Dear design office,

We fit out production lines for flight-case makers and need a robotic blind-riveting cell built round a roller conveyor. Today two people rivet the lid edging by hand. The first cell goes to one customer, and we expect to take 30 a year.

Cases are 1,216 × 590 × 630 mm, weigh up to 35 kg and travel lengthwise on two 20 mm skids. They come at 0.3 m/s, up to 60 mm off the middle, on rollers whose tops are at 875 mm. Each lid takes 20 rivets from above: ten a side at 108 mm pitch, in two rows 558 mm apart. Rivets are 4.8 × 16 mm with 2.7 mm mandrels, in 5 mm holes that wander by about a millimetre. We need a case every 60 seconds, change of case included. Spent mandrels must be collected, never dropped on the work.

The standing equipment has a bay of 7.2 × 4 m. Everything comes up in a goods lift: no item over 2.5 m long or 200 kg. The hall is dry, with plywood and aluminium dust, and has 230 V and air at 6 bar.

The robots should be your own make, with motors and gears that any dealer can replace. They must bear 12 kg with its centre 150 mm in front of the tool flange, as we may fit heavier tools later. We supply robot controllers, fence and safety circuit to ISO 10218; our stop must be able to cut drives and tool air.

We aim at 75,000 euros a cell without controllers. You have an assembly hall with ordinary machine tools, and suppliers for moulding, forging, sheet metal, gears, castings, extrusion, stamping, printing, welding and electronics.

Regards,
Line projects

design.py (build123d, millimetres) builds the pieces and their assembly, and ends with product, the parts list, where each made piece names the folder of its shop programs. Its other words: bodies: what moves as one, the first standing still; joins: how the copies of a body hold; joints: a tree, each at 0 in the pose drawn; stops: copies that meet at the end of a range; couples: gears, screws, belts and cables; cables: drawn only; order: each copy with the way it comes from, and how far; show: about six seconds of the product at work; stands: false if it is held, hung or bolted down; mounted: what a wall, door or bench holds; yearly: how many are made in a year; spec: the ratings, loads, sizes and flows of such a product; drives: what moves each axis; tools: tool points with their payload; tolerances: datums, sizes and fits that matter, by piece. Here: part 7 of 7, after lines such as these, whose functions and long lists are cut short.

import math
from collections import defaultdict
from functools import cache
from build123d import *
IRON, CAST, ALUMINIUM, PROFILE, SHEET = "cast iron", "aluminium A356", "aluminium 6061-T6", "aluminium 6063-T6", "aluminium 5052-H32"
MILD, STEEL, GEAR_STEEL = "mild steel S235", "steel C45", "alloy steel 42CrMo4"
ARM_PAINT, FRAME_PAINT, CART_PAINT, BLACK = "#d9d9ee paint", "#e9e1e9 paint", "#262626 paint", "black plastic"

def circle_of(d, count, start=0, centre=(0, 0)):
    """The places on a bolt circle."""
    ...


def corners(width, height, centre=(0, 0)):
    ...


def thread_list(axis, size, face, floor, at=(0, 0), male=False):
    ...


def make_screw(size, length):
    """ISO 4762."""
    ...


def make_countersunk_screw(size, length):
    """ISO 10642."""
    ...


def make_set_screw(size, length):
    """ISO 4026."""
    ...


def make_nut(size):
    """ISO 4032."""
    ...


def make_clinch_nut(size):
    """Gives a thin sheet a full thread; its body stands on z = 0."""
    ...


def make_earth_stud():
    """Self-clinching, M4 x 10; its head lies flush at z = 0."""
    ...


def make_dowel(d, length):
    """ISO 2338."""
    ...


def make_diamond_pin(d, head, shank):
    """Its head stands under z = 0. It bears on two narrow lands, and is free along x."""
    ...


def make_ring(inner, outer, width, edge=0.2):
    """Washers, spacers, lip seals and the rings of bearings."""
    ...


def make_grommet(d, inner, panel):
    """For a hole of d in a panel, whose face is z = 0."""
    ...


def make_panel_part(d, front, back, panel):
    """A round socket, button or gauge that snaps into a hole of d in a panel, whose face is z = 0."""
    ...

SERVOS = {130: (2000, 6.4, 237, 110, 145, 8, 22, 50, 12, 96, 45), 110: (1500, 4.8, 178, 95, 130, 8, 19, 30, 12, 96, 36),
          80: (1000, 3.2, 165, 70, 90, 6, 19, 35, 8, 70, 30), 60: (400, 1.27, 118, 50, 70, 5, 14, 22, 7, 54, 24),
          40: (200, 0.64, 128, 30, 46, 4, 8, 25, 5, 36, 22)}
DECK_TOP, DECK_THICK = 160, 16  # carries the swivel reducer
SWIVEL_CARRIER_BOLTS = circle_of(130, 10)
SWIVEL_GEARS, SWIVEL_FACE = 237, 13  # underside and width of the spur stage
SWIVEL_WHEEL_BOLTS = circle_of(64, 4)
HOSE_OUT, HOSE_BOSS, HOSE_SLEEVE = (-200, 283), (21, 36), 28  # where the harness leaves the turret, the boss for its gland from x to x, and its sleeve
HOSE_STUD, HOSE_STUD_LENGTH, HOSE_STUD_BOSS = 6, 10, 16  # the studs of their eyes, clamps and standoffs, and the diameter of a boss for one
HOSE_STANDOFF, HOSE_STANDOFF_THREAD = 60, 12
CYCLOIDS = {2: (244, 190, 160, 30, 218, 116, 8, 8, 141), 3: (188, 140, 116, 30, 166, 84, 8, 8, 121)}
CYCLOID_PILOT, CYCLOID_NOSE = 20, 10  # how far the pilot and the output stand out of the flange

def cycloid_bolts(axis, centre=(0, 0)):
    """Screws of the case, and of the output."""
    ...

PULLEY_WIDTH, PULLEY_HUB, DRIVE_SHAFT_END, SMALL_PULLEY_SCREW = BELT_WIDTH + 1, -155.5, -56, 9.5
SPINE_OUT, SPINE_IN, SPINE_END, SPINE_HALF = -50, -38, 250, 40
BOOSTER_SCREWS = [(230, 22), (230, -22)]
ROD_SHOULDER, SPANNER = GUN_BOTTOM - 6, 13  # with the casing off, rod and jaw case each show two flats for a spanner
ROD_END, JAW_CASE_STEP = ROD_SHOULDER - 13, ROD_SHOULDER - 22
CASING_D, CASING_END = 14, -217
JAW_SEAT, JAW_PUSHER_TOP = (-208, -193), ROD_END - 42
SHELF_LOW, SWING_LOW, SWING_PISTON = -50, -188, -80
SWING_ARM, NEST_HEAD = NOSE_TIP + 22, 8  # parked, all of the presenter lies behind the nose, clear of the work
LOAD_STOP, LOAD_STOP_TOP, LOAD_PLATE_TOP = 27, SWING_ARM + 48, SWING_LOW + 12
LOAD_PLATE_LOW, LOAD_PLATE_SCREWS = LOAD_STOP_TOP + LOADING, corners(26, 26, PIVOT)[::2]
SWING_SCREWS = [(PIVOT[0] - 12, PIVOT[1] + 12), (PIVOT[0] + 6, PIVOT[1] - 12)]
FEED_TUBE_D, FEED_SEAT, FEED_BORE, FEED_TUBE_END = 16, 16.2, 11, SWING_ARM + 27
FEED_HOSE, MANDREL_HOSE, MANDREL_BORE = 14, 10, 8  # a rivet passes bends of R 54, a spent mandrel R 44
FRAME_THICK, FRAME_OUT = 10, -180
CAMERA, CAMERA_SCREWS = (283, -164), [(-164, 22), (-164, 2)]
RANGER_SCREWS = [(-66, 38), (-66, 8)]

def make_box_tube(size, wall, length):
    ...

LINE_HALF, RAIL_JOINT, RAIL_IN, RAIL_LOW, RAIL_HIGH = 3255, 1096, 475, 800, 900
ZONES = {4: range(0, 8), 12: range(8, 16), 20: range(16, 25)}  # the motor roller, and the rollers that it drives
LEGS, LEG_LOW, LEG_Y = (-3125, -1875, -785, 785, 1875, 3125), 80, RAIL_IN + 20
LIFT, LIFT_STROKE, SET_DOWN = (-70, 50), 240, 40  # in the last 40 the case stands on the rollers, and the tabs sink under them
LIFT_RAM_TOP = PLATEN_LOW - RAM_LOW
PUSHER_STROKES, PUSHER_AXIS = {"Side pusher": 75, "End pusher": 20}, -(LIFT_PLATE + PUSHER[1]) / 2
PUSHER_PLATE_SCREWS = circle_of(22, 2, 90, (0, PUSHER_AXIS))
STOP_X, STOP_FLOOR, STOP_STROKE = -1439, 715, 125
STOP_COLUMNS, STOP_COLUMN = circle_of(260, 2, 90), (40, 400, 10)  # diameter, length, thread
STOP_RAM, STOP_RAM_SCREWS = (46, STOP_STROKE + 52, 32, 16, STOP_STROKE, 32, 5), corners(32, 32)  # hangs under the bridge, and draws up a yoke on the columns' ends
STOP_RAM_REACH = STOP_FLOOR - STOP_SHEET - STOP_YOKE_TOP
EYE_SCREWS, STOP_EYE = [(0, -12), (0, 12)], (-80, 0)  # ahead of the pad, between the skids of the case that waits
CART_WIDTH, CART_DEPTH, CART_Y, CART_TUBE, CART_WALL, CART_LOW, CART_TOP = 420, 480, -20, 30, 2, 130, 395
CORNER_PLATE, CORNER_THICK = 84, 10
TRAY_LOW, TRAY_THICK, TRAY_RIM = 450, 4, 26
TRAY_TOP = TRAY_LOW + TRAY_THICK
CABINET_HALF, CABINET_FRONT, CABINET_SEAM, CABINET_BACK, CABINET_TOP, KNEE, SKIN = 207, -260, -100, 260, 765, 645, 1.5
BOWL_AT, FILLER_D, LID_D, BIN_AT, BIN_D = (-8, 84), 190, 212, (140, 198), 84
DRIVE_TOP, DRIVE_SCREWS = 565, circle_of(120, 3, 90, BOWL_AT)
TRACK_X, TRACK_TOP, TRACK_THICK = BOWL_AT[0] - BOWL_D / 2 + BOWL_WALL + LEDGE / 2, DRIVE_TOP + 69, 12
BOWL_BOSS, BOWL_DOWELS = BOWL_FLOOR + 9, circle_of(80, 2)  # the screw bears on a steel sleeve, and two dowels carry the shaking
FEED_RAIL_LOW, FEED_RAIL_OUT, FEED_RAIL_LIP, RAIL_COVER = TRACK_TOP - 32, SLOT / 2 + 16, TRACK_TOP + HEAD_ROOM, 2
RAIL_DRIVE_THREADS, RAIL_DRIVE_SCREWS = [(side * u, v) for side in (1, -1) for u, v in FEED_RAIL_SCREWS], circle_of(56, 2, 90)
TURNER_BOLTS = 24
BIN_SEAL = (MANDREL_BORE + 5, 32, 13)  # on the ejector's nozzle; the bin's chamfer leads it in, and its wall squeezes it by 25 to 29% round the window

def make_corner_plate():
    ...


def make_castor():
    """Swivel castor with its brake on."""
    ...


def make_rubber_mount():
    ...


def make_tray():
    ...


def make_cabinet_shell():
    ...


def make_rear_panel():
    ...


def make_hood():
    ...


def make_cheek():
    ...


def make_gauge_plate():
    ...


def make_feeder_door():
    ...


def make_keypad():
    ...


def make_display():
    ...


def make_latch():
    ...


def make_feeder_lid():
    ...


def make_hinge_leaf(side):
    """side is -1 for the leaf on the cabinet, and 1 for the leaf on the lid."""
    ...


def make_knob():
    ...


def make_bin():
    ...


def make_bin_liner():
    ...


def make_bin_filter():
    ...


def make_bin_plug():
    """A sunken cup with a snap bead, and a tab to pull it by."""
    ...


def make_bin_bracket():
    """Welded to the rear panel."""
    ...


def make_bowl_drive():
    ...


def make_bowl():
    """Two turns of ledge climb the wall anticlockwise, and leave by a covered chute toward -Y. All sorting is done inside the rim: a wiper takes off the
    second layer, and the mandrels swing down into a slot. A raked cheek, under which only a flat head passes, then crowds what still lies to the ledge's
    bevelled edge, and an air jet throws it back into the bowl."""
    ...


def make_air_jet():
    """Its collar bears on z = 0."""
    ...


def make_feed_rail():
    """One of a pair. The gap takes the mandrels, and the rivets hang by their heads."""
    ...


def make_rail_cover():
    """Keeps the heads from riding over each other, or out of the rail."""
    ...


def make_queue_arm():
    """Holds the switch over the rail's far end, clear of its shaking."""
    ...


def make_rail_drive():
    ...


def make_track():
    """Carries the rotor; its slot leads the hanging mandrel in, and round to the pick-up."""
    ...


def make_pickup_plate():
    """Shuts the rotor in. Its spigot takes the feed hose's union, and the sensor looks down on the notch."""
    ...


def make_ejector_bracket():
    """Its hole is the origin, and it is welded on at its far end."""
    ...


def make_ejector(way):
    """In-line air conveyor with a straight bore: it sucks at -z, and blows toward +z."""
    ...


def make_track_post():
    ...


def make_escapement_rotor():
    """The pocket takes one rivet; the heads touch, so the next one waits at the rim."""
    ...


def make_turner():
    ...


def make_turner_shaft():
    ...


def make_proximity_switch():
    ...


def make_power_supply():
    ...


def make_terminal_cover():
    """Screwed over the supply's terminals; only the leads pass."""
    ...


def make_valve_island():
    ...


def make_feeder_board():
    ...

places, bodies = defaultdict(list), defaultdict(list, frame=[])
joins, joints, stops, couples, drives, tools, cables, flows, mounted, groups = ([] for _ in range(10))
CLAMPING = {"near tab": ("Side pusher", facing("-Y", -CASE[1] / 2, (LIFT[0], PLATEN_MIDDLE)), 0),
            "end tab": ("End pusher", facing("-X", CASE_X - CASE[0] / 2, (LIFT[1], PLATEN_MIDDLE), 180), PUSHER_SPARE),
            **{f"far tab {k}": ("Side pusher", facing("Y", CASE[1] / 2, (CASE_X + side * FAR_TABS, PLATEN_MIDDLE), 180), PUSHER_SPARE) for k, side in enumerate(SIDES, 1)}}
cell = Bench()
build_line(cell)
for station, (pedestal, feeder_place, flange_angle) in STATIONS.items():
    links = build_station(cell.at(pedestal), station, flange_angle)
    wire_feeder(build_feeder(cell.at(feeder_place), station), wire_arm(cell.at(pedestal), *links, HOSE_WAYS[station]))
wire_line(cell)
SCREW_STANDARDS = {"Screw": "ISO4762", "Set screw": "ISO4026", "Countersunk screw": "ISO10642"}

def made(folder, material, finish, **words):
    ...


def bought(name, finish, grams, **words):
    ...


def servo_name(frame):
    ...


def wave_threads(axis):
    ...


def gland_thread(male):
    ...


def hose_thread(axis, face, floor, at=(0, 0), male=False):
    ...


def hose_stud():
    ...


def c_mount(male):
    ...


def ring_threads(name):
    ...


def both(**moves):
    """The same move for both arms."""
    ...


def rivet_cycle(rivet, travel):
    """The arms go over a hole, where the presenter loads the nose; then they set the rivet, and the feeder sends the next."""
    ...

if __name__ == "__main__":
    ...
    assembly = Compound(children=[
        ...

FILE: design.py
        *[at * make_box_tube(CART_TUBE, CART_WALL, CART_WIDTH - 2 * CART_TUBE) for at in places["Cart end"]],  # Cart end
        *[at * make_corner_plate() for at in places["Corner plate"]],  # Corner plate
        *[at * make_tray() for at in places["Tray"]],  # Tray
        *[at * make_cabinet_shell() for at in places["Cabinet shell"]],  # Cabinet shell
        *[at * make_rear_panel() for at in places["Rear panel"]],  # Rear panel
        *[at * make_hood() for at in places["Hood"]],  # Hood
        *[at * make_cheek() for at in places["Cheek"]],  # Cheek
        *[at * make_gauge_plate() for at in places["Gauge plate"]],  # Gauge plate
        *[at * make_feeder_door() for at in places["Feeder door"]],  # Feeder door
        *[at * make_feeder_lid() for at in places["Feeder lid"]],  # Feeder lid
        *[at * make_bin() for at in places["Mandrel bin"]],  # Mandrel bin
        *[at * make_bin_liner() for at in places["Bin liner"]],  # Bin liner
        *[at * make_bin_bracket() for at in places["Bin bracket"]],  # Bin bracket
        *[at * make_bowl() for at in places["Bowl"]],  # Bowl
        *[at * make_track() for at in places["Track"]],  # Track
        *[at * make_feed_rail() for at in places["Feed rail"]],  # Feed rail
        *[at * make_rail_cover() for at in places["Rail cover"]],  # Rail cover
        *[at * make_queue_arm() for at in places["Queue arm"]],  # Queue arm
        *[at * make_track_post() for at in places["Track post"]],  # Track post
        *[at * make_pickup_plate() for at in places["Pick-up plate"]],  # Pick-up plate
        *[at * make_ejector_bracket() for at in places["Ejector bracket"]],  # Ejector bracket
        *[at * make_ejector(FEED_BORE) for at in places["Feed ejector"]],  # Feed ejector
        *[at * make_ejector(MANDREL_BORE) for at in places["Mandrel ejector"]],  # Mandrel ejector
        *[at * make_bin_filter() for at in places["Bin filter"]],  # Bin filter
        *[at * make_bin_plug() for at in places["Bin plug"]],  # Bin plug
        *[at * make_ring(*BIN_SEAL) for at in places["Bin seal"]],  # Bin seal
        *[at * make_clinch_nut(3) for at in places["Clinch nut M3"]],  # Clinch nut M3
        *[at * make_earth_stud() for at in places["Earth stud"]],  # Earth stud
        *[at * make_nut(4) for at in places["Earth nut"]],  # Earth nut
        *[at * make_ring(4.3, 8, 1) for at in places["Earth ring"]],  # Earth ring
        *[at * make_escapement_rotor() for at in places["Escapement rotor"]],  # Escapement rotor
        *[at * make_feeder_board() for at in places["Feeder board"]],  # Feeder board
        *[at * make_castor() for at in places["Castor"]],  # Castor
        *[at * make_rubber_mount() for at in places["Rubber mount"]],  # Rubber mount
        *[at * make_bowl_drive() for at in places["Bowl drive"]],  # Bowl drive
        *[at * make_ring(8.4, 16, BOWL_BOSS) for at in places["Bowl sleeve"]],  # Bowl sleeve
        *[at * make_ring(8.4, 24, 2) for at in places["Bowl washer"]],  # Bowl washer
        *[at * make_air_jet() for at in places["Air jet"]],  # Air jet
        *[at * make_rail_drive() for at in places["Rail drive"]],  # Rail drive
        *[at * make_turner() for at in places["Turner body"]],  # Turner body
        *[at * make_turner_shaft() for at in places["Turner shaft"]],  # Turner shaft
        *[at * make_proximity_switch() for at in places["Proximity switch"]],  # Proximity switch
        *[at * make_power_supply() for at in places["Power supply"]],  # Power supply
        *[at * make_terminal_cover() for at in places["Terminal cover"]],  # Terminal cover
        *[at * make_valve_island() for at in places["Valve island"]],  # Valve island
        *[at * make_keypad() for at in places["Keypad case"]],  # Keypad case
        *[at * make_display() for at in places["Keypad display"]],  # Keypad display
        *[at * make_panel_part(22, 11, 30, SKIN) for at in places["Start button"]],  # Start button
        *[at * make_panel_part(22, 11, 30, SKIN) for at in places["Reset button"]],  # Reset button
        *[at * make_panel_part(22, 11, 30, SKIN) for at in places["Stop button"]],  # Stop button
        *[at * make_panel_part(50, 9, 26, SKIN) for at in places["Gauge"]],  # Gauge
        *[at * make_panel_part(12, 9, 14, SKIN) for at in places["Air port"]],  # Air port
        *[at * make_panel_part(16, 14, 14, SKIN) for at in places["Rear air coupling"]],  # Rear air coupling
        *[at * make_panel_part(16, 12, 14, SKIN) for at in places["Mains inlet"]],  # Mains inlet
        *[at * make_panel_part(22, 9, 14, SKIN) for at in places["Mains switch"]],  # Mains switch
        *[at * make_panel_part(16, 8, 14, SKIN) for at in places["Signal socket"]],  # Signal socket
        *[at * make_grommet(16, MANDREL_HOSE, SKIN) for at in places["Grommet"]],  # Grommet
        *[at * make_latch() for at in places["Latch"]],  # Latch
        *[at * make_knob() for at in places["Knob"]],  # Knob
        *[at * make_hinge_leaf(-1) for at in places["Hinge fixed leaf"]],  # Hinge fixed leaf
        *[at * make_hinge_leaf(1) for at in places["Hinge lid leaf"]],  # Hinge lid leaf
        *[at * make_dowel(2, 12) for at in places["Dowel 2x12"]],  # Dowel 2x12
        *[at * make_dowel(2, 14) for at in places["Dowel 2x14"]],  # Dowel 2x14
        *[at * make_dowel(3, 16) for at in places["Dowel 3x16"]],  # Dowel 3x16
        *[at * make_dowel(4, 16) for at in places["Dowel 4x16"]],  # Dowel 4x16
        *[at * make_dowel(5, 16) for at in places["Dowel 5x16"]],  # Dowel 5x16
        *[at * make_dowel(8, 20) for at in places["Dowel 8x20"]],  # Dowel 8x20
        *[at * make_dowel(8, 40) for at in places["Dowel 8x40"]],  # Dowel 8x40
        *[at * make_diamond_pin(4, 7, 9) for at in places["Diamond pin 4"]],  # Diamond pin 4
        *[at * make_diamond_pin(4, 10, 6) for at in places["Diamond pin 4 long"]],  # Diamond pin 4 long
        *[at * make_diamond_pin(5, 8, 8) for at in places["Diamond pin 5"]],  # Diamond pin 5
        *[at * make_screw(3, 5) for at in places["Screw M3x5"]],  # Screw M3x5
        *[at * make_screw(3, 6) for at in places["Screw M3x6"]],  # Screw M3x6
        *[at * make_screw(3, 8) for at in places["Screw M3x8"]],  # Screw M3x8
        *[at * make_screw(3, 14) for at in places["Screw M3x14"]],  # Screw M3x14
        *[at * make_screw(3, 16) for at in places["Screw M3x16"]],  # Screw M3x16
        *[at * make_screw(3, 35) for at in places["Screw M3x35"]],  # Screw M3x35
        *[at * make_screw(4, 6) for at in places["Screw M4x6"]],  # Screw M4x6
        *[at * make_screw(4, 8) for at in places["Screw M4x8"]],  # Screw M4x8
        *[at * make_screw(4, 10) for at in places["Screw M4x10"]],  # Screw M4x10
        *[at * make_screw(4, 12) for at in places["Screw M4x12"]],  # Screw M4x12
        *[at * make_screw(4, 16) for at in places["Screw M4x16"]],  # Screw M4x16
        *[at * make_screw(4, 20) for at in places["Screw M4x20"]],  # Screw M4x20
        *[at * make_screw(4, 25) for at in places["Screw M4x25"]],  # Screw M4x25
        *[at * make_screw(4, 30) for at in places["Screw M4x30"]],  # Screw M4x30
        *[at * make_screw(4, 35) for at in places["Screw M4x35"]],  # Screw M4x35
        *[at * make_screw(4, 45) for at in places["Screw M4x45"]],  # Screw M4x45
        *[at * make_screw(5, 10) for at in places["Screw M5x10"]],  # Screw M5x10
        *[at * make_screw(5, 12) for at in places["Screw M5x12"]],  # Screw M5x12
        *[at * make_screw(5, 14) for at in places["Screw M5x14"]],  # Screw M5x14
        *[at * make_screw(5, 16) for at in places["Screw M5x16"]],  # Screw M5x16
        *[at * make_screw(5, 20) for at in places["Screw M5x20"]],  # Screw M5x20
        *[at * make_screw(5, 25) for at in places["Screw M5x25"]],  # Screw M5x25
        *[at * make_screw(5, 50) for at in places["Screw M5x50"]],  # Screw M5x50
        *[at * make_screw(6, 12) for at in places["Screw M6x12"]],  # Screw M6x12
        *[at * make_screw(6, 16) for at in places["Screw M6x16"]],  # Screw M6x16
        *[at * make_screw(6, 20) for at in places["Screw M6x20"]],  # Screw M6x20
        *[at * make_screw(6, 25) for at in places["Screw M6x25"]],  # Screw M6x25
        *[at * make_screw(6, 30) for at in places["Screw M6x30"]],  # Screw M6x30
        *[at * make_screw(6, 50) for at in places["Screw M6x50"]],  # Screw M6x50
        *[at * make_screw(8, 12) for at in places["Screw M8x12"]],  # Screw M8x12
        *[at * make_screw(8, 16) for at in places["Screw M8x16"]],  # Screw M8x16
        *[at * make_screw(8, 25) for at in places["Screw M8x25"]],  # Screw M8x25
        *[at * make_screw(8, 30) for at in places["Screw M8x30"]],  # Screw M8x30
        *[at * make_screw(8, 35) for at in places["Screw M8x35"]],  # Screw M8x35
        *[at * make_screw(8, 45) for at in places["Screw M8x45"]],  # Screw M8x45
        *[at * make_screw(8, 50) for at in places["Screw M8x50"]],  # Screw M8x50
        *[at * make_screw(8, 60) for at in places["Screw M8x60"]],  # Screw M8x60
        *[at * make_screw(8, 90) for at in places["Screw M8x90"]],  # Screw M8x90
        *[at * make_screw(10, 25) for at in places["Screw M10x25"]],  # Screw M10x25
        *[at * make_screw(10, 30) for at in places["Screw M10x30"]],  # Screw M10x30
        *[at * make_screw(12, 30) for at in places["Screw M12x30"]],  # Screw M12x30
        *[at * make_screw(16, 45) for at in places["Screw M16x45"]],  # Screw M16x45
        *[at * make_set_screw(4, 4) for at in places["Set screw M4x4"]],  # Set screw M4x4
        *[at * make_set_screw(5, 6) for at in places["Set screw M5x6"]],  # Set screw M5x6
        *[at * make_set_screw(6, 8) for at in places["Set screw M6x8"]],  # Set screw M6x8
        *[at * make_set_screw(8, 10) for at in places["Set screw M8x10"]],  # Set screw M8x10
        *[at * make_countersunk_screw(6, 20) for at in places["Countersunk screw M6x20"]],  # Countersunk screw M6x20
    ])

product = {
    "name": "Blind-riveting cell for flight cases, with two six-axis arms",
    "yearly": 30,
    "pieces": {
        "Base": made("base", IRON, ARM_PAINT),
        "Turret": made("turret", CAST, ARM_PAINT, threads=hose_thread("X", *HOSE_BOSS[::-1], HOSE_OUT)),
        "Lower arm": made("lower_arm", CAST, ARM_PAINT),
        "Elbow housing": made("elbow_housing", CAST, ARM_PAINT),
        "Forearm": made("forearm", CAST, ARM_PAINT),
        "Collar": made("collar", ALUMINIUM, "#e3b38c paint"),
        "Elbow cap": made("elbow_cap", "resin", ARM_PAINT),
        "Roll cover": made("roll_cover", ALUMINIUM, ARM_PAINT),
        "Belt cover": made("belt_cover", "PA12", ARM_PAINT),
        "Swivel wheel": made("swivel_wheel", GEAR_STEEL, "steel"),
        "Swivel pinion": made("swivel_pinion", GEAR_STEEL, "steel"),
        "Roll pulley": made("roll_pulley", ALUMINIUM, "aluminium"),
        "Roll guard": made("roll_guard", "stainless steel 304", "stainless steel"),
        "Roll motor plate": made("roll_motor_plate", ALUMINIUM, "aluminium"),
        "Swivel cable tube": made("swivel_cable_tube", "stainless steel 304", "stainless steel"),
        "Roll cable tube": made("roll_cable_tube", ALUMINIUM, "aluminium"),
        "Wrist body": made("wrist_body", ALUMINIUM, ARM_PAINT),
        "Wrist lid": made("wrist_lid", SHEET, ARM_PAINT),
        "Wrist sleeve": made("wrist_sleeve", "stainless steel 304", "stainless steel"),
        "Quill": made("quill", STEEL, "steel"),
        "Flange drive shaft": made("flange_drive_shaft", "hardened shaft steel", "steel"),
        "Lay shaft": made("lay_shaft", GEAR_STEEL, "steel"),
        "Lay bush": made("lay_bush", STEEL, "steel"),
        "Flange wheel": made("flange_wheel", GEAR_STEEL, "steel"),
        "Wrist nose": made("wrist_nose", ALUMINIUM, ARM_PAINT),
        "Tool flange": made("tool_flange", STEEL, "steel"),
        "Bend pulley": made("bend_pulley", ALUMINIUM, "aluminium"),
        "Turn pulley": made("turn_pulley", ALUMINIUM, "aluminium"),
        "Motor plate": made("motor_plate", MILD, "steel"),
        "Connector plate": made("connector_plate", SHEET, "#b9b9b9 paint"),
        "Battery hatch": made("battery_hatch", SHEET, "#b9b9b9 paint"),
        "Turret plate": made("turret_plate", SHEET, "#b9b9b9 paint"),
        "User plate": made("user_plate", SHEET, "#8c8c8c paint"),
        "Conduit socket": made("conduit_socket", ALUMINIUM, ARM_PAINT, threads=gland_thread(True)),
        "Brake board": made("brake_board", "FR4", "green plastic"),
        "Servo 130 stator": bought(servo_name(130), "#d9d9dc paint", 5300),
        "Servo 130 rotor": bought(servo_name(130), "steel", 1500, threads=thread_list("Z", 5, SERVOS[130][7], SERVOS[130][7] - 14)),
        "Servo 130 brake": bought(servo_name(130), "steel", 900),
        "Servo 130 encoder": bought(servo_name(130), BLACK, 300),
        "Servo 110 stator": bought(servo_name(110), "#d9d9dc paint", 3700),
        "Servo 110 rotor": bought(servo_name(110), "steel", 1000, threads=thread_list("Z", 5, SERVOS[110][7], SERVOS[110][7] - 14)),
        "Servo 110 brake": bought(servo_name(110), "steel", 650),
        "Servo 110 encoder": bought(servo_name(110), BLACK, 250),
        "Servo 80 stator": bought(servo_name(80), "#d9d9dc paint", 2100),
        "Servo 80 rotor": bought(servo_name(80), "steel", 550, threads=thread_list("Z", 5, SERVOS[80][7], SERVOS[80][7] - 14)),
        "Servo 80 brake": bought(servo_name(80), "steel", 400),
        "Servo 80 encoder": bought(servo_name(80), BLACK, 150),
        "Servo 60 stator": bought(servo_name(60), "#d9d9dc paint", 1000),
        "Servo 60 rotor": bought(servo_name(60), "steel", 260, threads=thread_list("Z", 5, SERVOS[60][7], SERVOS[60][7] - 14)),
        "Servo 60 brake": bought(servo_name(60), "steel", 140),
        "Servo 60 encoder": bought(servo_name(60), BLACK, 80),
        "Servo 40 stator": bought(servo_name(40), "#d9d9dc paint", 580),
        "Servo 40 rotor": bought(servo_name(40), "steel", 130),
        "Servo 40 brake": bought(servo_name(40), "steel", 64),
        "Servo 40 encoder": bought(servo_name(40), BLACK, 50),
        "Swivel reducer case": bought("hollow cycloidal reducer, size 50C, 32.54:1, with main bearing and seals", ARM_PAINT, 5200),
        "Swivel reducer carrier": bought("hollow cycloidal reducer, size 50C, 32.54:1, with main bearing and seals", "steel", 8200, threads=thread_list("Z", 8, DECK_TOP, DECK_TOP + 18, SWIVEL_CARRIER_BOLTS)),
        "Swivel reducer input": bought("hollow cycloidal reducer, size 50C, 32.54:1, with main bearing and seals", "steel", 1200, threads=thread_list("Z", 5, SWIVEL_GEARS + 2, SWIVEL_GEARS - 10, SWIVEL_WHEEL_BOLTS)),
        "Shoulder reducer case": bought("cycloidal reducer, size 80E, 141:1, with main bearing and seals", ARM_PAINT, 5900),
        "Shoulder reducer carrier": bought("cycloidal reducer, size 80E, 141:1, with main bearing and seals", "steel", 9200, threads=thread_list("Z", 8, CYCLOIDS[2][3] + CYCLOID_NOSE, CYCLOIDS[2][3] + CYCLOID_NOSE - 18, cycloid_bolts(2)[1])),
        "Shoulder reducer input": bought("cycloidal reducer, size 80E, 141:1, with main bearing and seals", "steel", 400),
        "Elbow reducer case": bought("cycloidal reducer, size 40E, 121:1, with main bearing and seals", ARM_PAINT, 3400),
        "Elbow reducer carrier": bought("cycloidal reducer, size 40E, 121:1, with main bearing and seals", "steel", 4800, threads=thread_list("Z", 8, CYCLOIDS[3][3] + CYCLOID_NOSE, CYCLOIDS[3][3] + CYCLOID_NOSE - 18, cycloid_bolts(3)[1])),
        "Elbow reducer input": bought("cycloidal reducer, size 40E, 121:1, with main bearing and seals", "steel", 300),
        "Roll reducer housing": bought("hollow strain wave reducer, size 40, 50:1, with crossed roller bearing and seals", ARM_PAINT, 5200),
        "Roll reducer output": bought("hollow strain wave reducer, size 40, 50:1, with crossed roller bearing and seals", "steel", 1700, threads=wave_threads(4)[0]),

        "Roll reducer input": bought("hollow strain wave reducer, size 40, 50:1, with crossed roller bearing and seals", "steel", 480, threads=wave_threads(4)[1]),
        "Bend reducer housing": bought("high-torque hollow strain wave reducer, size 20, 50:1, with crossed roller bearing and seals", ARM_PAINT, 900),
        "Bend reducer output": bought("high-torque hollow strain wave reducer, size 20, 50:1, with crossed roller bearing and seals", "steel", 300, threads=wave_threads(5)[0]),
        "Bend reducer input": bought("high-torque hollow strain wave reducer, size 20, 50:1, with crossed roller bearing and seals", "steel", 90, threads=wave_threads(5)[1]),
        "Bevel pinion": bought("bevel gear, module 0.8, 20 teeth, hardened, lapped with its wheel", "steel", 9),
        "Bevel wheel": bought("bevel gear, module 0.8, 40 teeth, hardened, lapped with its pinion", "steel", 26),
        "Bend motor pulley": bought("timing pulley 3MGT, 3 mm pitch, 30 teeth, for a 9 mm belt, flanged, with hub, bore 8", "aluminium", 20, threads=thread_list("X", 4, 8, 4, (0, SMALL_PULLEY_SCREW))),
        "Small pulley": bought("timing pulley 3MGT, 3 mm pitch, 24 teeth, for a 9 mm belt, flanged, with hub, bore 8", "aluminium", 13, threads=thread_list("X", 4, 8, 4, (0, SMALL_PULLEY_SCREW))),
        "Roll motor pulley": bought("timing pulley HTD 5M, 40 teeth, flanged, aluminium, bore 14 with keyway", "aluminium", 105),
        "Needle bearing": bought("drawn cup needle bearing HK0910, 9 x 13 x 10", "steel", 4),
        "Thrust washer": bought("hardened thrust washer 9 x 14 x 1", "steel", 0.7),
        "Clinch nut M4": {"bought": "CLINCH M4"},
        "Bend belt": bought("timing belt GT3 480-3MGT-9, 3 mm pitch, 9 wide", "black rubber", 11, flexible=True, material="rubber"),
        "Turn belt": bought("timing belt GT3 531-3MGT-9, 3 mm pitch, 9 wide", "black rubber", 12, flexible=True, material="rubber"),
        "Roll belt": bought("timing belt HTD 500-5M-9", "black rubber", 18, flexible=True, material="rubber"),
        "Small bearing inner ring": {"bought": "BEARING 686"},
        "Small bearing outer ring": {"bought": "BEARING 686"},
        "Flange bearing inner ring": bought("thin section bearing 60 x 78 x 10, radial, 11.4 kN", "steel", 45),
        "Flange bearing outer ring": bought("thin section bearing 60 x 78 x 10, radial, 11.4 kN", "steel", 60),
        "Lip seal": bought("rotary shaft seal 65 x 78 x 7, type A, nbr", "black rubber", 16, material="rubber NBR"),
        "Inner seal": bought("rotary shaft seal 48 x 58 x 4, nbr", "black rubber", 6, material="rubber NBR"),
        "Swivel seal": bought("rotary shaft seal 45 x 52 x 4, nbr", "black rubber", 5, material="rubber NBR"),
        "Large washer": bought("large or penny washer ISO7093 M5, 15 x 1, zinc steel", "zinc steel", 1.2),
        "Hub washer": bought("heavy washer DIN 7349, 8.4 x 21 x 4, hardened", "blackened steel", 9.1),
        "Guard spacer": bought("spacer tube 4.3 x 9 x 20", "aluminium", 2.6),
        "Spacer 20": bought("hexagon standoff M3 x 20, brass", "brass", 4, threads=thread_list("Z", 3, 0, 20)),
        "Heavy socket": bought("heavy-duty connector 24B, 500 V 25 A, with hood", "#dcdce0 paint", 620),
        "Round socket": bought("round panel socket, 12 poles, 24 V 3 A, snap-in", BLACK, 25),
        "Base socket": bought("round panel socket, 26 poles and screen, keyed, 24 V 3 A, snap-in", BLACK, 38),
        "Line plug": bought("keyed in-line plug and socket on a motor's flying lead, 6 poles, 250 V 10 A", BLACK, 9),
        "Air coupling": bought("air coupling for 8 mm tube, snap-in", "zinc steel", 22),
        "Battery": bought("self-adhesive holder with two 1/2 AA lithium cells, 3.6 V 2.4 Ah, fuse and plug", BLACK, 40),
        "Conduit clip": bought("conduit clip NW36 with latch, on a foot", BLACK, 210),
        "Conduit": bought("corrugated conduit NW36, PA12", BLACK, 70, flexible=True, material="PA12"),
        "Conduit gland": bought("swivel gland M50 x 1.5 for conduit NW36, PA6", BLACK, 110, threads=gland_thread(False)),
        "Harness gland": bought("conduit gland M32 x 1.5 for a 28 sleeve, with a strain relief insert for the leads, PA6", "#d2d2dc plastic", 32, threads=hose_thread("Z", 0, HOSE_BOSS[0] - HOSE_BOSS[1], male=True)),
        "Harness clamp": bought("rubber-lined cable clamp 40, with stud M8", "zinc steel", 75, threads=thread_list("Z", 8, 0, 8, male=True)),
        "Thread cap": bought("screw cap M12, polyethylene", "#c8201c plastic", 2, threads=thread_list("Z", 12, 0, -10, male=True)),
        "Grease plug": bought("screw plug DIN 908 M10", "blackened steel", 11, threads=thread_list("Z", 10, 0, -9, male=True)),
        "Stop buffer": bought("self-adhesive buffer 15 x 22 x 5, polyurethane", "black rubber", 2, material="TPU"),
        "Hose guide": bought("hose guide eye 32, polyamide, with stud M6", BLACK, 16, threads=hose_stud()),
        "Hose clamp": bought("twin hose clamp for hoses of 14 and 10, steel band with rubber insert and closing screw, with stud M6", BLACK, 45, threads=hose_stud()),
        "Hose standoff": bought("male-female hexagon standoff M6 x 60 + 10, 10 across flats, steel, set with threadlocker", "zinc steel", 40,
                                threads=hose_stud() + thread_list("Z", HOSE_STUD, HOSE_STANDOFF, HOSE_STANDOFF - HOSE_STANDOFF_THREAD)),
        "Tool adapter": made("tool_adapter", ALUMINIUM, "aluminium"),
        "Tool spine": made("tool_spine", ALUMINIUM, "aluminium"),
        "Gun clamp": made("gun_clamp", ALUMINIUM, "aluminium"),
        "Hose stay": made("hose_stay", SHEET, "aluminium"),
        "Stay grommet": bought("rubber grommet for a 20 hole", "black rubber", 2, material="rubber EPDM"),
        "Presenter shelf": made("presenter_shelf", ALUMINIUM, "aluminium"),
        "Presenter arm": made("presenter_arm", ALUMINIUM, "aluminium"),
        "Load plate": made("load_plate", MILD, "zinc steel"),
        "Camera frame": made("camera_frame", ALUMINIUM, "aluminium"),
        "Gun body": made("gun_body", "aluminium 7075-T6", "aluminium"),
        "Gun cap": made("gun_cap", "aluminium 7075-T6", "aluminium"),
        "Pull piston": made("pull_piston", GEAR_STEEL, "steel", threads=thread_list("Z", 12, ROD_SHOULDER - 3, ROD_END, male=True)),
        "Nose casing": made("nose_casing", GEAR_STEEL, "steel"),
        "Mandrel tube": made("mandrel_tube", "stainless steel 304", "stainless steel"),
        "Mandrel guide": made("mandrel_guide", "stainless steel 304", "stainless steel"),
        "Feed tube": made("feed_tube", "stainless steel 304", "stainless steel"),
        "Nest": made("nest", "brass C360", "brass"),
        "Feed mouth": made("feed_mouth", "brass C360", "brass"),
        "Jaw case": bought("jaw kit for 4.8 blind rivets: case, two jaws, pusher and its spring", "steel", 45, threads=thread_list("Z", 12, ROD_SHOULDER, ROD_END - 1)),
        "Jaw": bought("jaw kit for 4.8 blind rivets: case, two jaws, pusher and its spring", "steel", 1.5),
        "Jaw pusher": bought("jaw kit for 4.8 blind rivets: case, two jaws, pusher and its spring", "steel", 6),
        "Jaw spring": bought("jaw kit for 4.8 blind rivets: case, two jaws, pusher and its spring", "steel", 2),
        "Nosepiece": bought("nosepiece for 4.8 blind rivets, M8", "steel", 6, threads=thread_list("Z", 8, CASING_END, JAW_SEAT[0] - 1, male=True)),
        "O-ring 11": {"bought": "ORING 7.5x2"},
        "O-ring 32": {"bought": "ORING 28.5x2"},
        "O-ring 16": {"bought": "ORING 12.5x2"},
        "O-ring 33": {"bought": "ORING 29.5x2"},
        "Back-up ring 32": bought("split back-up ring 28.7 x 32 x 1.2, PTFE", "white plastic", 0.4, flexible=True, material="PTFE"),
        "Back-up ring 16": bought("split back-up ring 12.7 x 16 x 1.2, PTFE", "white plastic", 0.2, flexible=True, material="PTFE"),
        "Fitting M5": bought("hose fitting M5 with sealing ring, 250 bar", "zinc steel", 6, threads=thread_list("Z", 5, 0, -5, male=True)),
        "Feed union": bought("push-in union 16 to 14 with gripping collets, clear bore 11", BLACK, 9),
        "Mandrel union": bought("push-in union 12 to 10 with gripping collets, clear bore 8", BLACK, 7),
        "Gun venturi": bought("ring jet venturi with mixing throat and diffuser, clear bore 5.5, spigot and push-in collet 12, 40 kPa at 6 bar and 160 l/min", "aluminium", 52),
        "Bleed screw": bought("bleed screw M5 with sealing ring, 250 bar", "zinc steel", 2.5, threads=thread_list("Z", 5, 0, -5, male=True)),
        "Valve block": bought("valve block with four 5/2 solenoid valves 24 V 1 W, throttles, an IO-Link node with eight inputs, and a junction for the camera's lead", "#dcdce0 paint", 240),
        "Booster": bought("air-oil pressure booster 1:33, 6 bar to 195 bar, 12 cm3, with make-up reservoir", "aluminium", 1250, threads=thread_list("Y", 6, SPINE_IN, SPINE_IN + 11, BOOSTER_SCREWS)),
        "Swing cylinder barrel": bought("swing and stroke cylinder, bore 25, 90 degrees with adjustable end stops, 63 mm, with five position switches", "aluminium", 350,
                                        threads=thread_list("Z", 5, SHELF_LOW, SHELF_LOW - 13, SWING_SCREWS) + thread_list("Z", 4, LOAD_PLATE_TOP, LOAD_PLATE_TOP + 10, LOAD_PLATE_SCREWS)),
        "Swing cylinder piston": bought("swing and stroke cylinder, bore 25, 90 degrees with adjustable end stops, 63 mm, with five position switches", "aluminium", 6),
        "Swing cylinder rod": bought("swing and stroke cylinder, bore 25, 90 degrees with adjustable end stops, 63 mm, with five position switches", "steel", 130, threads=thread_list("Z", 5, SWING_ARM - 5, SWING_ARM + 10)),
        "Swing cylinder switch": bought("swing and stroke cylinder, bore 25, 90 degrees with adjustable end stops, 63 mm, with five position switches", BLACK, 1),
        "Camera": bought("industrial camera, GigE, C-mount, 24 V 3 W", "#d42020 paint", 90, threads=thread_list("X", 4, SPINE_END + FRAME_THICK, SPINE_END + FRAME_THICK + 8, CAMERA_SCREWS) + c_mount(False)),
        "Lens": bought("C-mount lens 25 mm with ring light", "#c9c9d6 paint", 190, threads=c_mount(True)),
        "Ranger": bought("laser distance sensor, 24 V 1 W", "#dcdce0 paint", 70, threads=thread_list("X", 4, SPINE_END + FRAME_THICK, SPINE_END + FRAME_THICK + 8, RANGER_SCREWS)),
        "Rivet sensor": bought("inductive ring sensor, bore 15, 24 V 0.3 W", BLACK, 22, threads=ring_threads("Rivet sensor")),
        "Mandrel sensor": bought("inductive ring sensor, bore 11, 24 V 0.3 W", BLACK, 16, threads=ring_threads("Mandrel sensor")),
        "Sole plate": made("sole_plate", MILD, FRAME_PAINT),
        "Post": made("post", MILD, FRAME_PAINT),
        "Gusset": made("gusset", MILD, FRAME_PAINT),
        "Pedestal tie": made("pedestal_tie", MILD, FRAME_PAINT),
        "Pedestal top": made("pedestal_top", MILD, FRAME_PAINT),
        "Dump valve": bought("safety-rated dump valve, two-channel and monitored, 24 V, with silencer and two push-in outlets for 8 mm tube", "#dcdce0 paint", 1100),
        "Leg": made("leg", PROFILE, "aluminium"),
        "Cross member": made("cross_member", PROFILE, "aluminium"),
        "Rail left": made("rail_left", PROFILE, "aluminium"),
        "Guard left": made("guard_left", SHEET, "aluminium"),
        "Rail middle": made("rail_middle", PROFILE, "aluminium"),
        "Guard middle": made("guard_middle", SHEET, "aluminium"),
        "Rail right": made("rail_right", PROFILE, "aluminium"),
        "Guard right": made("guard_right", SHEET, "aluminium"),
        "Tie": made("tie", PROFILE, "aluminium"),
        "Sill": made("sill", PROFILE, "aluminium"),
        "Centre beam": made("centre_beam", PROFILE, "aluminium"),
        "Column": made("column", PROFILE, "aluminium"),
        "Support": made("support", PROFILE, "aluminium"),
        "Brace": made("brace", PROFILE, "aluminium"),
        "Front beam": made("front_beam", PROFILE, "aluminium"),
        "Leg plate": made("leg_plate", SHEET, "aluminium"),
        "Strap": made("strap", SHEET, "aluminium"),
        "Roller tube": made("roller_tube", "stainless steel 304", "#e6dfe6 paint"),
        "Axle": made("axle", "free-cutting steel 11SMnPb30", "steel"),
        "Lift deck": made("lift_deck", ALUMINIUM, "aluminium"),
        "Ram foot": made("ram_foot", ALUMINIUM, "aluminium"),
        "Yoke": made("yoke", MILD, "zinc steel"),
        "Platen": made("platen", ALUMINIUM, "aluminium"),
        "Saddle": made("saddle", ALUMINIUM, "aluminium"),
        "Tab": made("tab", ALUMINIUM, "aluminium"),
        "Eye plate": made("eye_plate", SHEET, "aluminium"),
        "Stop bar": made("stop_bar", ALUMINIUM, "aluminium"),
        "Stop plate": made("stop_plate", ALUMINIUM, "aluminium"),
        "Stop rib": made("stop_rib", ALUMINIUM, "aluminium"),
        "Stop pad": made("stop_pad", "rubber NBR", "black rubber"),
        "Stop yoke": made("stop_yoke", ALUMINIUM, "aluminium"),
        "Pad": made("pad", "phenolic laminate", "#4a3428 plastic"),
        "Stop bridge": made("stop_bridge", MILD, "zinc steel"),
        "Lock nut": {"bought": "ISO4032 M10"},
        "Stop nut": {"bought": "ISO4032 M6"},
        "Bush nut": {"bought": "ISO4032 M8"},
        "Hanger": bought("spacer tube 8.4 x 16 x 28", "zinc steel", 31),
        "Tab spacer": bought("spacer tube 6.4 x 14 x 8", "zinc steel", 7.6),
        "Slot nut": bought("T-slot nut for profile, slot 8, M8", "zinc steel", 12.6, threads=thread_list("Z", 8, 1.2, -6.4)),
        "Corner bracket": bought("die-cast corner bracket 60 x 60 for series 40", "aluminium", 75),
        "Rail cap": bought("end cap for profile 40 x 100", "light grey plastic", 22),
        "Levelling foot": bought("levelling foot 60, M10 x 80", "zinc steel", 210, threads=thread_list("Z", 10, 34, LEG_LOW + 30, male=True)),
        "Plain cartridge housing": bought("sealed end cartridge with crush ribs for a conveyor roller, tube 50 x 1.5, axle 12", "#e6dfe6 plastic", 40),
        "Plain cartridge ring": bought("sealed end cartridge with crush ribs for a conveyor roller, tube 50 x 1.5, axle 12", "steel", 25),
        "Belt cartridge housing": bought("sealed end cartridge with crush ribs and round-belt head for a conveyor roller, tube 50 x 1.5, axle 12", "#e6dfe6 plastic", 70),
        "Belt cartridge ring": bought("sealed end cartridge with crush ribs and round-belt head for a conveyor roller, tube 50 x 1.5, axle 12", "steel", 25),
        "Motor roller core": bought("motor roller 50, brushless with planetary gearbox and driver, 24 V 35 W, 0.3 m/s", "steel", 1900, threads=thread_list("Y", 8, RAIL_IN, RAIL_IN - 18) + thread_list("Y", 8, -RAIL_IN, 18 - RAIL_IN)),
        "Motor roller shell": bought("motor roller 50, brushless with planetary gearbox and driver, 24 V 35 W, 0.3 m/s", "#e6dfe6 paint", 1750),
        "Roller belt": bought("round belt 5 x 630, polyurethane, fitted 8% longer", "green plastic", 16, flexible=True, material="TPU"),
        "End belt": bought("round belt 5 x 378, polyurethane, fitted 8% longer", "green plastic", 10, flexible=True, material="TPU"),
        "Lift cylinder barrel": bought("air cylinder, bore 80, stroke 240, with rear ports, throttle check valves and two position switches", "aluminium", 2900, threads=thread_list("Z", 10, 0, 20, corners(77, 77))),
        "Lift cylinder rod": bought("air cylinder, bore 80, stroke 240, with rear ports, throttle check valves and two position switches", "chrome", 1200, threads=thread_list("Z", 12, LIFT_RAM_TOP, LIFT_RAM_TOP - 30)),
        "Stop cylinder barrel": bought("compact air cylinder, bore 32, stroke 125, with air cushions of 1 J at both ends and throttle check valves", "aluminium", 540, threads=thread_list("Z", 5, 0, 10, STOP_RAM_SCREWS)),
        "Stop cylinder rod": bought("compact air cylinder, bore 32, stroke 125, with air cushions of 1 J at both ends and throttle check valves", "chrome", 270, threads=thread_list("Z", 8, STOP_RAM_REACH, STOP_RAM_REACH - 20)),
        "Stop column": bought("hardened guide shaft 40 h6 x 400, tapped M10 at both ends", "chrome", 3920, threads=thread_list("Z", 10, 0, 25) + thread_list("Z", 10, STOP_COLUMN[1], STOP_COLUMN[1] - 25)),
        "Stop bush": bought("flanged linear ball bush LMF40L", "steel", 1570),
        "Side pusher barrel": bought("guided air cylinder, bore 25, stroke 75, with two guide rods and throttle check valves", "aluminium", 1050),
        "Side pusher slide": bought("guided air cylinder, bore 25, stroke 75, with two guide rods and throttle check valves", "chrome", 720, threads=thread_list("Z", 6, 0, -10, PUSHER_PLATE_SCREWS)),
        "End pusher barrel": bought("guided air cylinder, bore 25, stroke 20, with two guide rods and throttle check valves", "aluminium", 560),
        "End pusher slide": bought("guided air cylinder, bore 25, stroke 20, with two guide rods and throttle check valves", "chrome", 490, threads=thread_list("Z", 6, 0, -10, PUSHER_PLATE_SCREWS)),
        "Guide rod": bought("hardened guide shaft 20 h6 x 325, tapped M8", "chrome", 780, threads=thread_list("Z", 8, 0, -22)),
        "Ball bush": bought("flanged linear ball bush LMF20L", "steel", 260),
        "Terminal box": bought("field box with fused 24 V 10 A terminals, controller socket, air inlet, a regulator for 2 bar and five 5/3 solenoid valves 24 V 2 W, closed at rest", "light grey plastic", 1300),
        "Photo eye": bought("diffuse photoelectric sensor, 24 V 0.5 W", BLACK, 30, threads=thread_list("Z", 4, 0, 9, EYE_SCREWS)),
        "Case panels": bought("flight case 1216 x 590 x 630, the workpiece", "#6e6e6e plastic", 19500, prop=True),
        "Case edging": bought("flight case 1216 x 590 x 630, the workpiece", "aluminium", 5200, prop=True),
        "Case skid": bought("flight case 1216 x 590 x 630, the workpiece", "#3a3a3a plastic", 750, prop=True),
        "Case corner": bought("flight case 1216 x 590 x 630, the workpiece", "chrome", 70, prop=True),
        "Case brace": bought("flight case 1216 x 590 x 630, the workpiece", "chrome", 90, prop=True),
        "Case latch": bought("flight case 1216 x 590 x 630, the workpiece", "chrome", 230, prop=True),
        "Case handle": bought("flight case 1216 x 590 x 630, the workpiece", "chrome", 330, prop=True),
        "Case dish": bought("flight case 1216 x 590 x 630, the workpiece", "chrome", 150, prop=True),
        "Cart post": made("cart_post", MILD, CART_PAINT),
        "Cart side": made("cart_side", MILD, CART_PAINT),
        "Cart end": made("cart_end", MILD, CART_PAINT),
        "Corner plate": made("corner_plate", MILD, CART_PAINT),
        "Tray": made("tray", "steel DC01", FRAME_PAINT),
        "Cabinet shell": made("cabinet_shell", "steel DC01", FRAME_PAINT),
        "Rear panel": made("rear_panel", "steel DC01", FRAME_PAINT),
        "Hood": made("hood", "steel DC01", FRAME_PAINT),
        "Cheek": made("cheek", "steel DC01", FRAME_PAINT),
        "Gauge plate": made("gauge_plate", "steel DC01", FRAME_PAINT),
        "Feeder door": made("feeder_door", "steel DC01", FRAME_PAINT),
        "Feeder lid": made("feeder_lid", "steel DC01", FRAME_PAINT),
        "Mandrel bin": made("mandrel_bin", "PETG", "#e6dfe6 plastic"),
        "Bin liner": made("bin_liner", "stainless steel 304", "stainless steel"),
        "Bin bracket": made("bin_bracket", "steel DC01", FRAME_PAINT),
        "Bowl": made("bowl", "resin", "light grey plastic"),
        "Track": made("track", ALUMINIUM, "aluminium"),
        "Feed rail": made("feed_rail", ALUMINIUM, "aluminium"),
        "Rail cover": made("rail_cover", "stainless steel 304", "stainless steel"),
        "Queue arm": made("queue_arm", SHEET, "aluminium"),
        "Track post": made("track_post", ALUMINIUM, "aluminium"),
        "Pick-up plate": made("pickup_plate", ALUMINIUM, "aluminium"),
        "Ejector bracket": made("ejector_bracket", "steel DC01", FRAME_PAINT),
        "Feed ejector": bought("in-line air conveyor, bore 11, snap-in", "aluminium", 50),
        "Mandrel ejector": bought("in-line air conveyor, bore 8, 20 kPa at 6 bar and 160 l/min, snap-in", "aluminium", 55),
        "Bin filter": bought("filter disc 76 x 3, sintered stainless steel, 100 um", "stainless steel", 60),
        "Bin plug": bought("grip plug with snap bead for a 76 bore, polyethylene", "#e6dfe6 plastic", 18, material="LDPE"),
        "Bin seal": bought("sealing ring 13 x 32 x 13, closed-cell foam", "black rubber", 1.2, material="foam"),
        "Clinch nut M3": {"bought": "CLINCH M3"},
        "Earth stud": {"bought": "STUD M4x10"},
        "Earth nut": {"bought": "ISO4032 M4"},
        "Earth ring": bought("toothed ring terminal M4", "brass", 0.3),
        "Escapement rotor": made("escapement_rotor", ALUMINIUM, "aluminium"),
        "Feeder board": made("feeder_board", "FR4", "green plastic"),
        "Castor": bought("swivel castor 80 with brake, stem M10", BLACK, 420, threads=thread_list("Z", 10, CART_LOW - CORNER_THICK, CART_LOW + 2, male=True)),
        "Rubber mount": bought("anti-vibration mount 46 x 45, stud M10, tapped M8", "zinc steel", 130, threads=thread_list("Z", 10, CART_TOP + CORNER_THICK, CART_TOP - 2, male=True) + thread_list("Z", 8, TRAY_LOW, TRAY_LOW - 14)),
        "Bowl drive": bought("vibratory bowl drive 170, 24 V 20 W, with controller", "dark grey paint", 7500, threads=thread_list("Z", 8, TRAY_TOP, TRAY_TOP + 16, DRIVE_SCREWS) + thread_list("Z", 8, DRIVE_TOP, DRIVE_TOP - 16, BOWL_AT)),
        "Bowl sleeve": bought("spacer tube 8.4 x 16 x 17", "zinc steel", 19),
        "Bowl washer": bought("large or penny washer ISO7093 M8, 24 x 2, zinc steel", "zinc steel", 6.2),
        "Air jet": bought("air jet, bore 1, with a push-in end for 4 mm tube, brass", "brass", 5),
        "Rail drive": bought("in-line vibratory drive on a stand, 24 V 8 W, with controller", "dark grey paint", 1900,
                             threads=thread_list("Z", 6, TRAY_TOP, TRAY_TOP + 12, RAIL_DRIVE_SCREWS) + thread_list("Z", 4, FEED_RAIL_LOW, FEED_RAIL_LOW - 14, RAIL_DRIVE_THREADS)),
        "Turner body": bought("pneumatic vane actuator, size 10, 180 degrees, long shaft", "aluminium", 35, threads=thread_list("Z", 3, TRACK_TOP - TRACK_THICK, TRACK_TOP - TRACK_THICK - 8, circle_of(TURNER_BOLTS, 3))),
        "Turner shaft": bought("pneumatic vane actuator, size 10, 180 degrees, long shaft", "steel", 6),
        "Proximity switch": bought("inductive proximity switch M8, flush, range 3 mm, 24 V, with a nylon patch that locks its thread", "stainless steel", 14, threads=thread_list("Z", 8, 8, -26, male=True)),
        "Power supply": bought("enclosed power supply 230 V to 24 V 3.2 A, with fuse and screwed terminal cover", "aluminium", 250, threads=thread_list("Z", 4, 0, 7, circle_of(80, 2, 90))),
        "Terminal cover": bought("enclosed power supply 230 V to 24 V 3.2 A, with fuse and screwed terminal cover", BLACK, 5, material="PC V0"),
        "Valve island": bought("valve island, six 5/2 solenoid valves 24 V 1 W, with filter and regulator", "aluminium", 700, threads=thread_list("Z", 4, 0, 9, circle_of(120, 2, 90))),
        "Keypad case": bought("operator panel with keypad and display, 24 V 4 W", "#c4c4c8 plastic", 380),
        "Keypad display": bought("operator panel with keypad and display, 24 V 4 W", "#f4f4d8 plastic", 20),
        "Start button": bought("push button 22 mm, 24 V 3 A, snap-in", "#e8e8e8 plastic", 30),
        "Reset button": bought("push button 22 mm, 24 V 3 A, snap-in", "#e8e8e8 plastic", 30),
        "Stop button": bought("latching stop button 22 mm, 24 V 3 A, snap-in", "#e8e8e8 plastic", 30),
        "Gauge": bought("panel pressure gauge 50, 10 bar, snap-in", "#d0d0d0 plastic", 70),
        "Air port": bought("self-sealing bulkhead air fitting for 6 mm tube, snap-in", BLACK, 8),
        "Rear air coupling": bought("air coupling for 8 mm tube, snap-in", "zinc steel", 22),
        "Mains inlet": bought("round panel inlet, 250 V 6 A, with leading earth pin and shrouded terminals, keyed, snap-in", BLACK, 18),
        "Mains switch": bought("two-pole mains switch with 2 A breaker, 250 V, shrouded terminals, snap-in", BLACK, 22),
        "Signal socket": bought("round panel socket, 5 poles, 24 V 2 A, snap-in", BLACK, 12),
        "Grommet": bought("rubber grommet for a 16 hole", "black rubber", 2, material="rubber EPDM"),
        "Latch": bought("toggle latch with catch plate", "zinc steel", 60),
        "Knob": bought("mushroom knob 24, M4", "#e6dfe6 plastic", 8, threads=thread_list("Z", 4, 0, 10)),
        "Hinge fixed leaf": bought("butt hinge 90, black", "blackened steel", 45),
        "Hinge lid leaf": bought("butt hinge 90, black", "blackened steel", 45),
        "Dowel 2x12": {"bought": "ISO2338 2x12"},
        "Dowel 2x14": {"bought": "ISO2338 2x14"},
        "Dowel 3x16": {"bought": "ISO2338 3x16"},
        "Dowel 4x16": {"bought": "ISO2338 4x16"},
        "Dowel 5x16": {"bought": "ISO2338 5x16"},
        "Dowel 8x20": {"bought": "ISO2338 8x20"},
        "Dowel 8x40": {"bought": "ISO2338 8x40"},
        "Diamond pin 4": bought("diamond locating pin 4, head 7 and shank 9 long, hardened and ground, shank p6", "steel", 1.3),
        "Diamond pin 4 long": bought("diamond locating pin 4, head 10 and shank 6 long, hardened and ground, shank p6", "steel", 1.2),
        "Diamond pin 5": bought("diamond locating pin 5, head 8 and shank 8 long, hardened and ground, shank p6", "steel", 2),
        **{name: {"bought": f"{standard} {name.split()[-1]}"} for kind, standard in SCREW_STANDARDS.items() for name in places if name.startswith(kind)},
    },
    "bodies": dict(bodies),
    "joins": joins,
    "joints": joints,
    "stops": stops,
    "couples": couples,
    "drives": drives,
    "tools": tools,
    # Supplies. The robot controllers stand in cabinets of their own, and the cables end at the sockets of bases, feeders and field box, and at the dump valves, which take 24 V from the stop.
    #   200 V, three phases, 25 A peak, from the controller's six servo drives through the heavy socket: one motor lead, with its earth core, to each of axes 1 to 6; earth also goes to screws on base and turret
    #   5 V, 1 A, from the same drives through the upper round socket (24 of 26 poles): one screened lead of four cores to each absolute encoder, kept alive by the 3.6 V battery through the brake board
    #   24 V, 2.5 A, and six release signals through the heavy socket: the brake board switches each brake by itself, through cores in its motor's lead; the controller's stop drops the 24 V with the drives
    #   24 V, 1 A, through the lower round socket: the hybrid tool lead (14 poles: supplies of sensors and valves, IO-Link, ranger, and the camera's four pairs in a screen of their own) to the valve block
    #     and on to camera, ring light and ranger. The block's node works four valves, and reads the presenter's five switches and both ring sensors: the arm closes on the work only with the presenter
    #     home, the presenter moves only with a rivet counted in, and the nose is loaded only with the last mandrel counted out. Also 12 user lines, which the sockets of turret and elbow share
    #   230 V, 1 A, through the feeder's inlet and its switch with breaker: the fused power supply, 24 V 3.2 A; earth goes to a screw on the tray, and from there to studs on shell and hood
    #   24 V, 2.4 A, feeder board: six valves (escapement, two ejectors, the bowl's jet, two for the ports in front), bowl and rail drives on a line each, the switches for rivet, queue and bin,
    #     keypad, start and reset; the stop button cuts valves and drives
    #   24 V, 10 A, field box of the conveyor: three motor rollers with drivers of their own, the lift's two switches, and the valves of lift and stop, and of the tabs, which work in this order: near tab shut, far tabs shut, far tabs open, end tab shut, far tabs shut
    #   Air, 6 bar, through the field box, and through the dump valve on each pedestal, which the controllers' stop switches: from there to the base's coupling and the tool's valve block,
    #     and by a loose hose to the rear coupling of the feeder
    # The cell's fence, light curtains and emergency stops belong to the controllers; their stop cuts the drives and vents the tools
    "cables": cables,
    "order": cell.steps,
    # Between two made pieces, each pair of dowel holes is drilled and reamed through both
    "tolerances": {"together": [["Base", "Pedestal top"], ["Tool spine", "Gun clamp"], ["Tool spine", "Presenter shelf"]]},
    # Mass: two arms of 150 kg; the rest is an estimate: pedestals 170 kg, tools 5 kg and feeders 38 kg each, conveyor with lift and case 310 kg
    "spec": {"grams": 1036000, "volts": 230, "flows": flows},
    "stands": False,
    "mounted": mounted,
    "show": [
        *rivet_cycle(0, 1.2),
        *rivet_cycle(1, 0.4),
        {"move": {**both(swivel=0, shoulder=0, elbow=0, roll=0, bend=0, turn=0), "lift": SET_DOWN - LIFT_STROKE,
                  **{tab: PUSHER_STROKES[name] - spare for tab, (name, _, spare) in CLAMPING.items()}}, "seconds": 1.4},
        {"move": {"lift": -LIFT_STROKE, "case": SET_DOWN, "stop": -STOP_STROKE}, "seconds": 0.4},
        {"move": {f"roller {k + 1}": 360 for k in ZONES}, "seconds": 0.6, "steady": True},
    ],
}
